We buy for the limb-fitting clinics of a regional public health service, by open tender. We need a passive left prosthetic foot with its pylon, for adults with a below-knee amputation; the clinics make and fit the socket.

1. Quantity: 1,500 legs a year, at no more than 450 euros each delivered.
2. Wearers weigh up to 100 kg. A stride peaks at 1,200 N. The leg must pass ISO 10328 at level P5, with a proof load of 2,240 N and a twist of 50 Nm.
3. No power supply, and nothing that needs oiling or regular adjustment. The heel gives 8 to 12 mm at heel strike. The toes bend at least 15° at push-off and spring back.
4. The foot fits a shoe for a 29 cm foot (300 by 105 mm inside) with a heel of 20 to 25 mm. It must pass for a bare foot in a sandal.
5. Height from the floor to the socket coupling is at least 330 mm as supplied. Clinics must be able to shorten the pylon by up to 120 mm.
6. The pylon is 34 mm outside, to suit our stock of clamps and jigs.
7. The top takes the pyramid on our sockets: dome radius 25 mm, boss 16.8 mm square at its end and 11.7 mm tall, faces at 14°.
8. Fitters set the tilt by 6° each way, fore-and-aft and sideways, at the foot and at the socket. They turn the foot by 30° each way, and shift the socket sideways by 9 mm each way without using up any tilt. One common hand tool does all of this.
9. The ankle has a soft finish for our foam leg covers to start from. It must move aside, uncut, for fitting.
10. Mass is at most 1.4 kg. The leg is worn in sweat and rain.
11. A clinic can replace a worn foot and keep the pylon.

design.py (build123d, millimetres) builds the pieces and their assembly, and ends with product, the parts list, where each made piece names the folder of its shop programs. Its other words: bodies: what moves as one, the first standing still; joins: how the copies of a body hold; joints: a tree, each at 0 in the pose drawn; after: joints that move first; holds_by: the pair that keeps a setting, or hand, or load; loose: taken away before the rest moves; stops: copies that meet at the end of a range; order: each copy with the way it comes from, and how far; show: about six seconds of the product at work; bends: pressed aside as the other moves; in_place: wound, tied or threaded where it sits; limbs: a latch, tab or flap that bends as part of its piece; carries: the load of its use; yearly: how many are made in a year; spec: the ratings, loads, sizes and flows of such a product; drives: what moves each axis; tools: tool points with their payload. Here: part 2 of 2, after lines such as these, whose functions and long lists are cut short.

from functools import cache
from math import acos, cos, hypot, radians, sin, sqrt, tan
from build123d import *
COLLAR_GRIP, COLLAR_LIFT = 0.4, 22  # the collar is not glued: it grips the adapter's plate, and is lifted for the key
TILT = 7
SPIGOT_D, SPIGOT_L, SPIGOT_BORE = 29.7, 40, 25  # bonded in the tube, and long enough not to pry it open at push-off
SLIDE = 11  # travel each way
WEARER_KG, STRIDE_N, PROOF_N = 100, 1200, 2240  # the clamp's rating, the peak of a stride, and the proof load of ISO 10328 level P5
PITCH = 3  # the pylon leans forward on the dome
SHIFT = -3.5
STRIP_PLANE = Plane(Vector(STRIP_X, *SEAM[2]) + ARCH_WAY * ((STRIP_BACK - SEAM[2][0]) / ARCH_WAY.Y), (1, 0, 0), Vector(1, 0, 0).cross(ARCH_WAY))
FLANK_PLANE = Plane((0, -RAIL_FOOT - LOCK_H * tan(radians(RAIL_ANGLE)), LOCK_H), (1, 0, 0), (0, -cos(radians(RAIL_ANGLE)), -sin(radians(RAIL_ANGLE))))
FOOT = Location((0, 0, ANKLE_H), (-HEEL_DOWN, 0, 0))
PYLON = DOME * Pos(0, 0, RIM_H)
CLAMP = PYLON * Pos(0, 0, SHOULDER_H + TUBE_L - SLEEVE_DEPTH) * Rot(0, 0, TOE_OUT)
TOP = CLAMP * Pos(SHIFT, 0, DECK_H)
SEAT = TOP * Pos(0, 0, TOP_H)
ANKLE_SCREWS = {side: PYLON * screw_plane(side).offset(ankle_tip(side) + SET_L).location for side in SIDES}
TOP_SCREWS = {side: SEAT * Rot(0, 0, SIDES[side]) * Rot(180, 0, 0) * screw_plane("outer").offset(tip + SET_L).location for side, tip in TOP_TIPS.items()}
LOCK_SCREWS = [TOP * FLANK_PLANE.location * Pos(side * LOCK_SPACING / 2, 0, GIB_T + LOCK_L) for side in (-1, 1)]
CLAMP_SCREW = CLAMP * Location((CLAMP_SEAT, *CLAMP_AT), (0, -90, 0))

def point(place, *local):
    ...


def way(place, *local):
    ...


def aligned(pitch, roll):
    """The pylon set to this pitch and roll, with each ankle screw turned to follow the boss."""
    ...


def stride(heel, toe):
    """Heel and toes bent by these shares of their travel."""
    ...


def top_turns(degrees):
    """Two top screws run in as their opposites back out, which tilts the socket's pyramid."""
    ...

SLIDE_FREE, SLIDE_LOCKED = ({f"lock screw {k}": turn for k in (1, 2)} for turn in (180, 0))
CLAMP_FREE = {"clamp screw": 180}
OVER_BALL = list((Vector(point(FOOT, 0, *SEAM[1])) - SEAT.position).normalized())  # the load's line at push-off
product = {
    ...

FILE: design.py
    "stops": [{"joint": "slide", "at": end - SHIFT, "between": ["Top receiver-1", "Stop screw-1"]} for end in (-SLIDE, SLIDE)],
    "order": [
        {"put": ["Keel-1"]},
        {"put": ["Toe strip-1"], "from": way(FOOT * STRIP_PLANE.location, 0, 0, 1), "travel": 30},
        {"put": [f"Strip screw-{k}" for k in range(1, 6)], "from": way(FOOT * STRIP_PLANE.location, 0, 0, 1), "travel": 25},
        {"put": ["Foot body-1"], "from": [0, 0, 1], "travel": 100},  # not put on, but foamed round keel and strip in its mould
        *[{"put": [copy], "from": way(FOOT, 0, 0, -1), "travel": 70} for copy in ("Washer-1", "Heel wedge-1")],
        {"put": ["Sole-1"], "from": way(FOOT, 0, 0, -1), "travel": 40},
        {"put": ["Foot adapter-1"], "from": way(FOOT, 0, 0, 1), "travel": 20},
        *[{"put": [copy], "from": way(FOOT, 0, 0, -1), "travel": 100} for copy in ("Lock washer-1", "Foot bolt-1", "Access plug-1")],
        {"group": "pylon", "steps": [
            {"put": ["Lower receiver-1"]},
            {"put": ["Tube-1"], "from": way(PYLON, 0, 0, 1), "travel": SPIGOT_L + 10},
            {"put": ["Glue bead-1"], "in_place": "poured"},
        ]},
        {"put": ["@pylon"], "from": way(PYLON, 0, 0, 1), "travel": 30},
        *[{"put": [f"Set screw-{k}"], "from": way(place, 0, 0, 1), "travel": 16} for k, place in enumerate(ANKLE_SCREWS.values(), 1)],
        *[{"put": [copy], "from": way(PYLON, 0, 0, 1), "travel": 270} for copy in ("Ankle collar-1", "Cover cuff-1")],
        {"group": "receiver", "steps": [{"put": ["Top receiver-1"]}, {"put": ["Gib-1"], "from": way(TOP * FLANK_PLANE.location, 0, -1, 0), "travel": 15}]},
        {"group": "adapter", "steps": [
            {"put": ["Sleeve-1"]},
            {"put": ["@receiver"], "from": way(TOP, -1, 0, 0), "travel": 45},
            {"put": ["Stop screw-1"], "from": way(CLAMP, 0, 0, -1), "travel": 55},
            {"put": ["Lock screw-1", "Lock screw-2"], "from": way(LOCK_SCREWS[0], 0, 0, 1), "travel": 15},
            {"put": ["Clamp ring-1"], "from": way(CLAMP, 0, 0, -1), "travel": 20},
            {"put": ["Clamp screw-1"], "from": way(CLAMP_SCREW, 0, 0, 1), "travel": 25},
            *[{"put": [f"Set screw-{k}"], "from": way(place, 0, 0, 1), "travel": 16} for k, place in enumerate(TOP_SCREWS.values(), 5)],
        ]},
        {"put": ["@adapter"], "from": way(CLAMP, 0, 0, 1), "travel": 50},
    ],
    "show": [
        {"move": stride(1, 0), "seconds": 0.5},  # heel strike
        {"move": stride(0, 0), "seconds": 0.3},
        {"move": stride(0, 1), "seconds": 0.5},  # push-off
        {"move": stride(0, 0), "seconds": 0.3},
        {"move": {"collar": COLLAR_LIFT}, "seconds": 0.4},  # the fitter lifts the collar,
        {"move": aligned(-TILT, 0), "seconds": 0.6},  # aligns the ankle,
        {"move": aligned(TILT, 0), "seconds": 0.7},
        {"move": aligned(0, -TILT), "seconds": 0.6},
        {"move": aligned(0, TILT), "seconds": 0.7},
        {"move": {**aligned(PITCH, 0), **CLAMP_FREE, **SLIDE_FREE}, "seconds": 0.5},
        {"move": {"collar": 0, "slide": SLIDE - SHIFT}, "seconds": 0.5},  # shifts the socket sideways,
        {"move": {"toe-out": 90}, "seconds": 0.5},  # then fore and aft,
        {"move": {"slide": -SLIDE - SHIFT}, "seconds": 0.6},
        {"move": {"slide": 0, "toe-out": 0, **top_turns(720)}, "seconds": 0.7},  # and tilts it
        {"move": {"clamp screw": 0, **SLIDE_LOCKED, **top_turns(0)}, "seconds": 0.5},
    ],
    "tools": [{"on": "Top receiver-1", "at": point(SEAT), "payload_kg": WEARER_KG}],
    "carries": [{"on": ["Top receiver-1"], "newtons": STRIDE_N}],
    "spec": {
        "grams": 1050,
        "loads": [
            {"on": "Top receiver-1", "newtons": PROOF_N, "way": way(PYLON, 0, 0, -1), "at": point(SEAT)},
            *[{"on": "Top receiver-1", "newtons": load, "way": OVER_BALL, "at": point(SEAT)} for load in (STRIDE_N, PROOF_N)],
        ],
    },
}
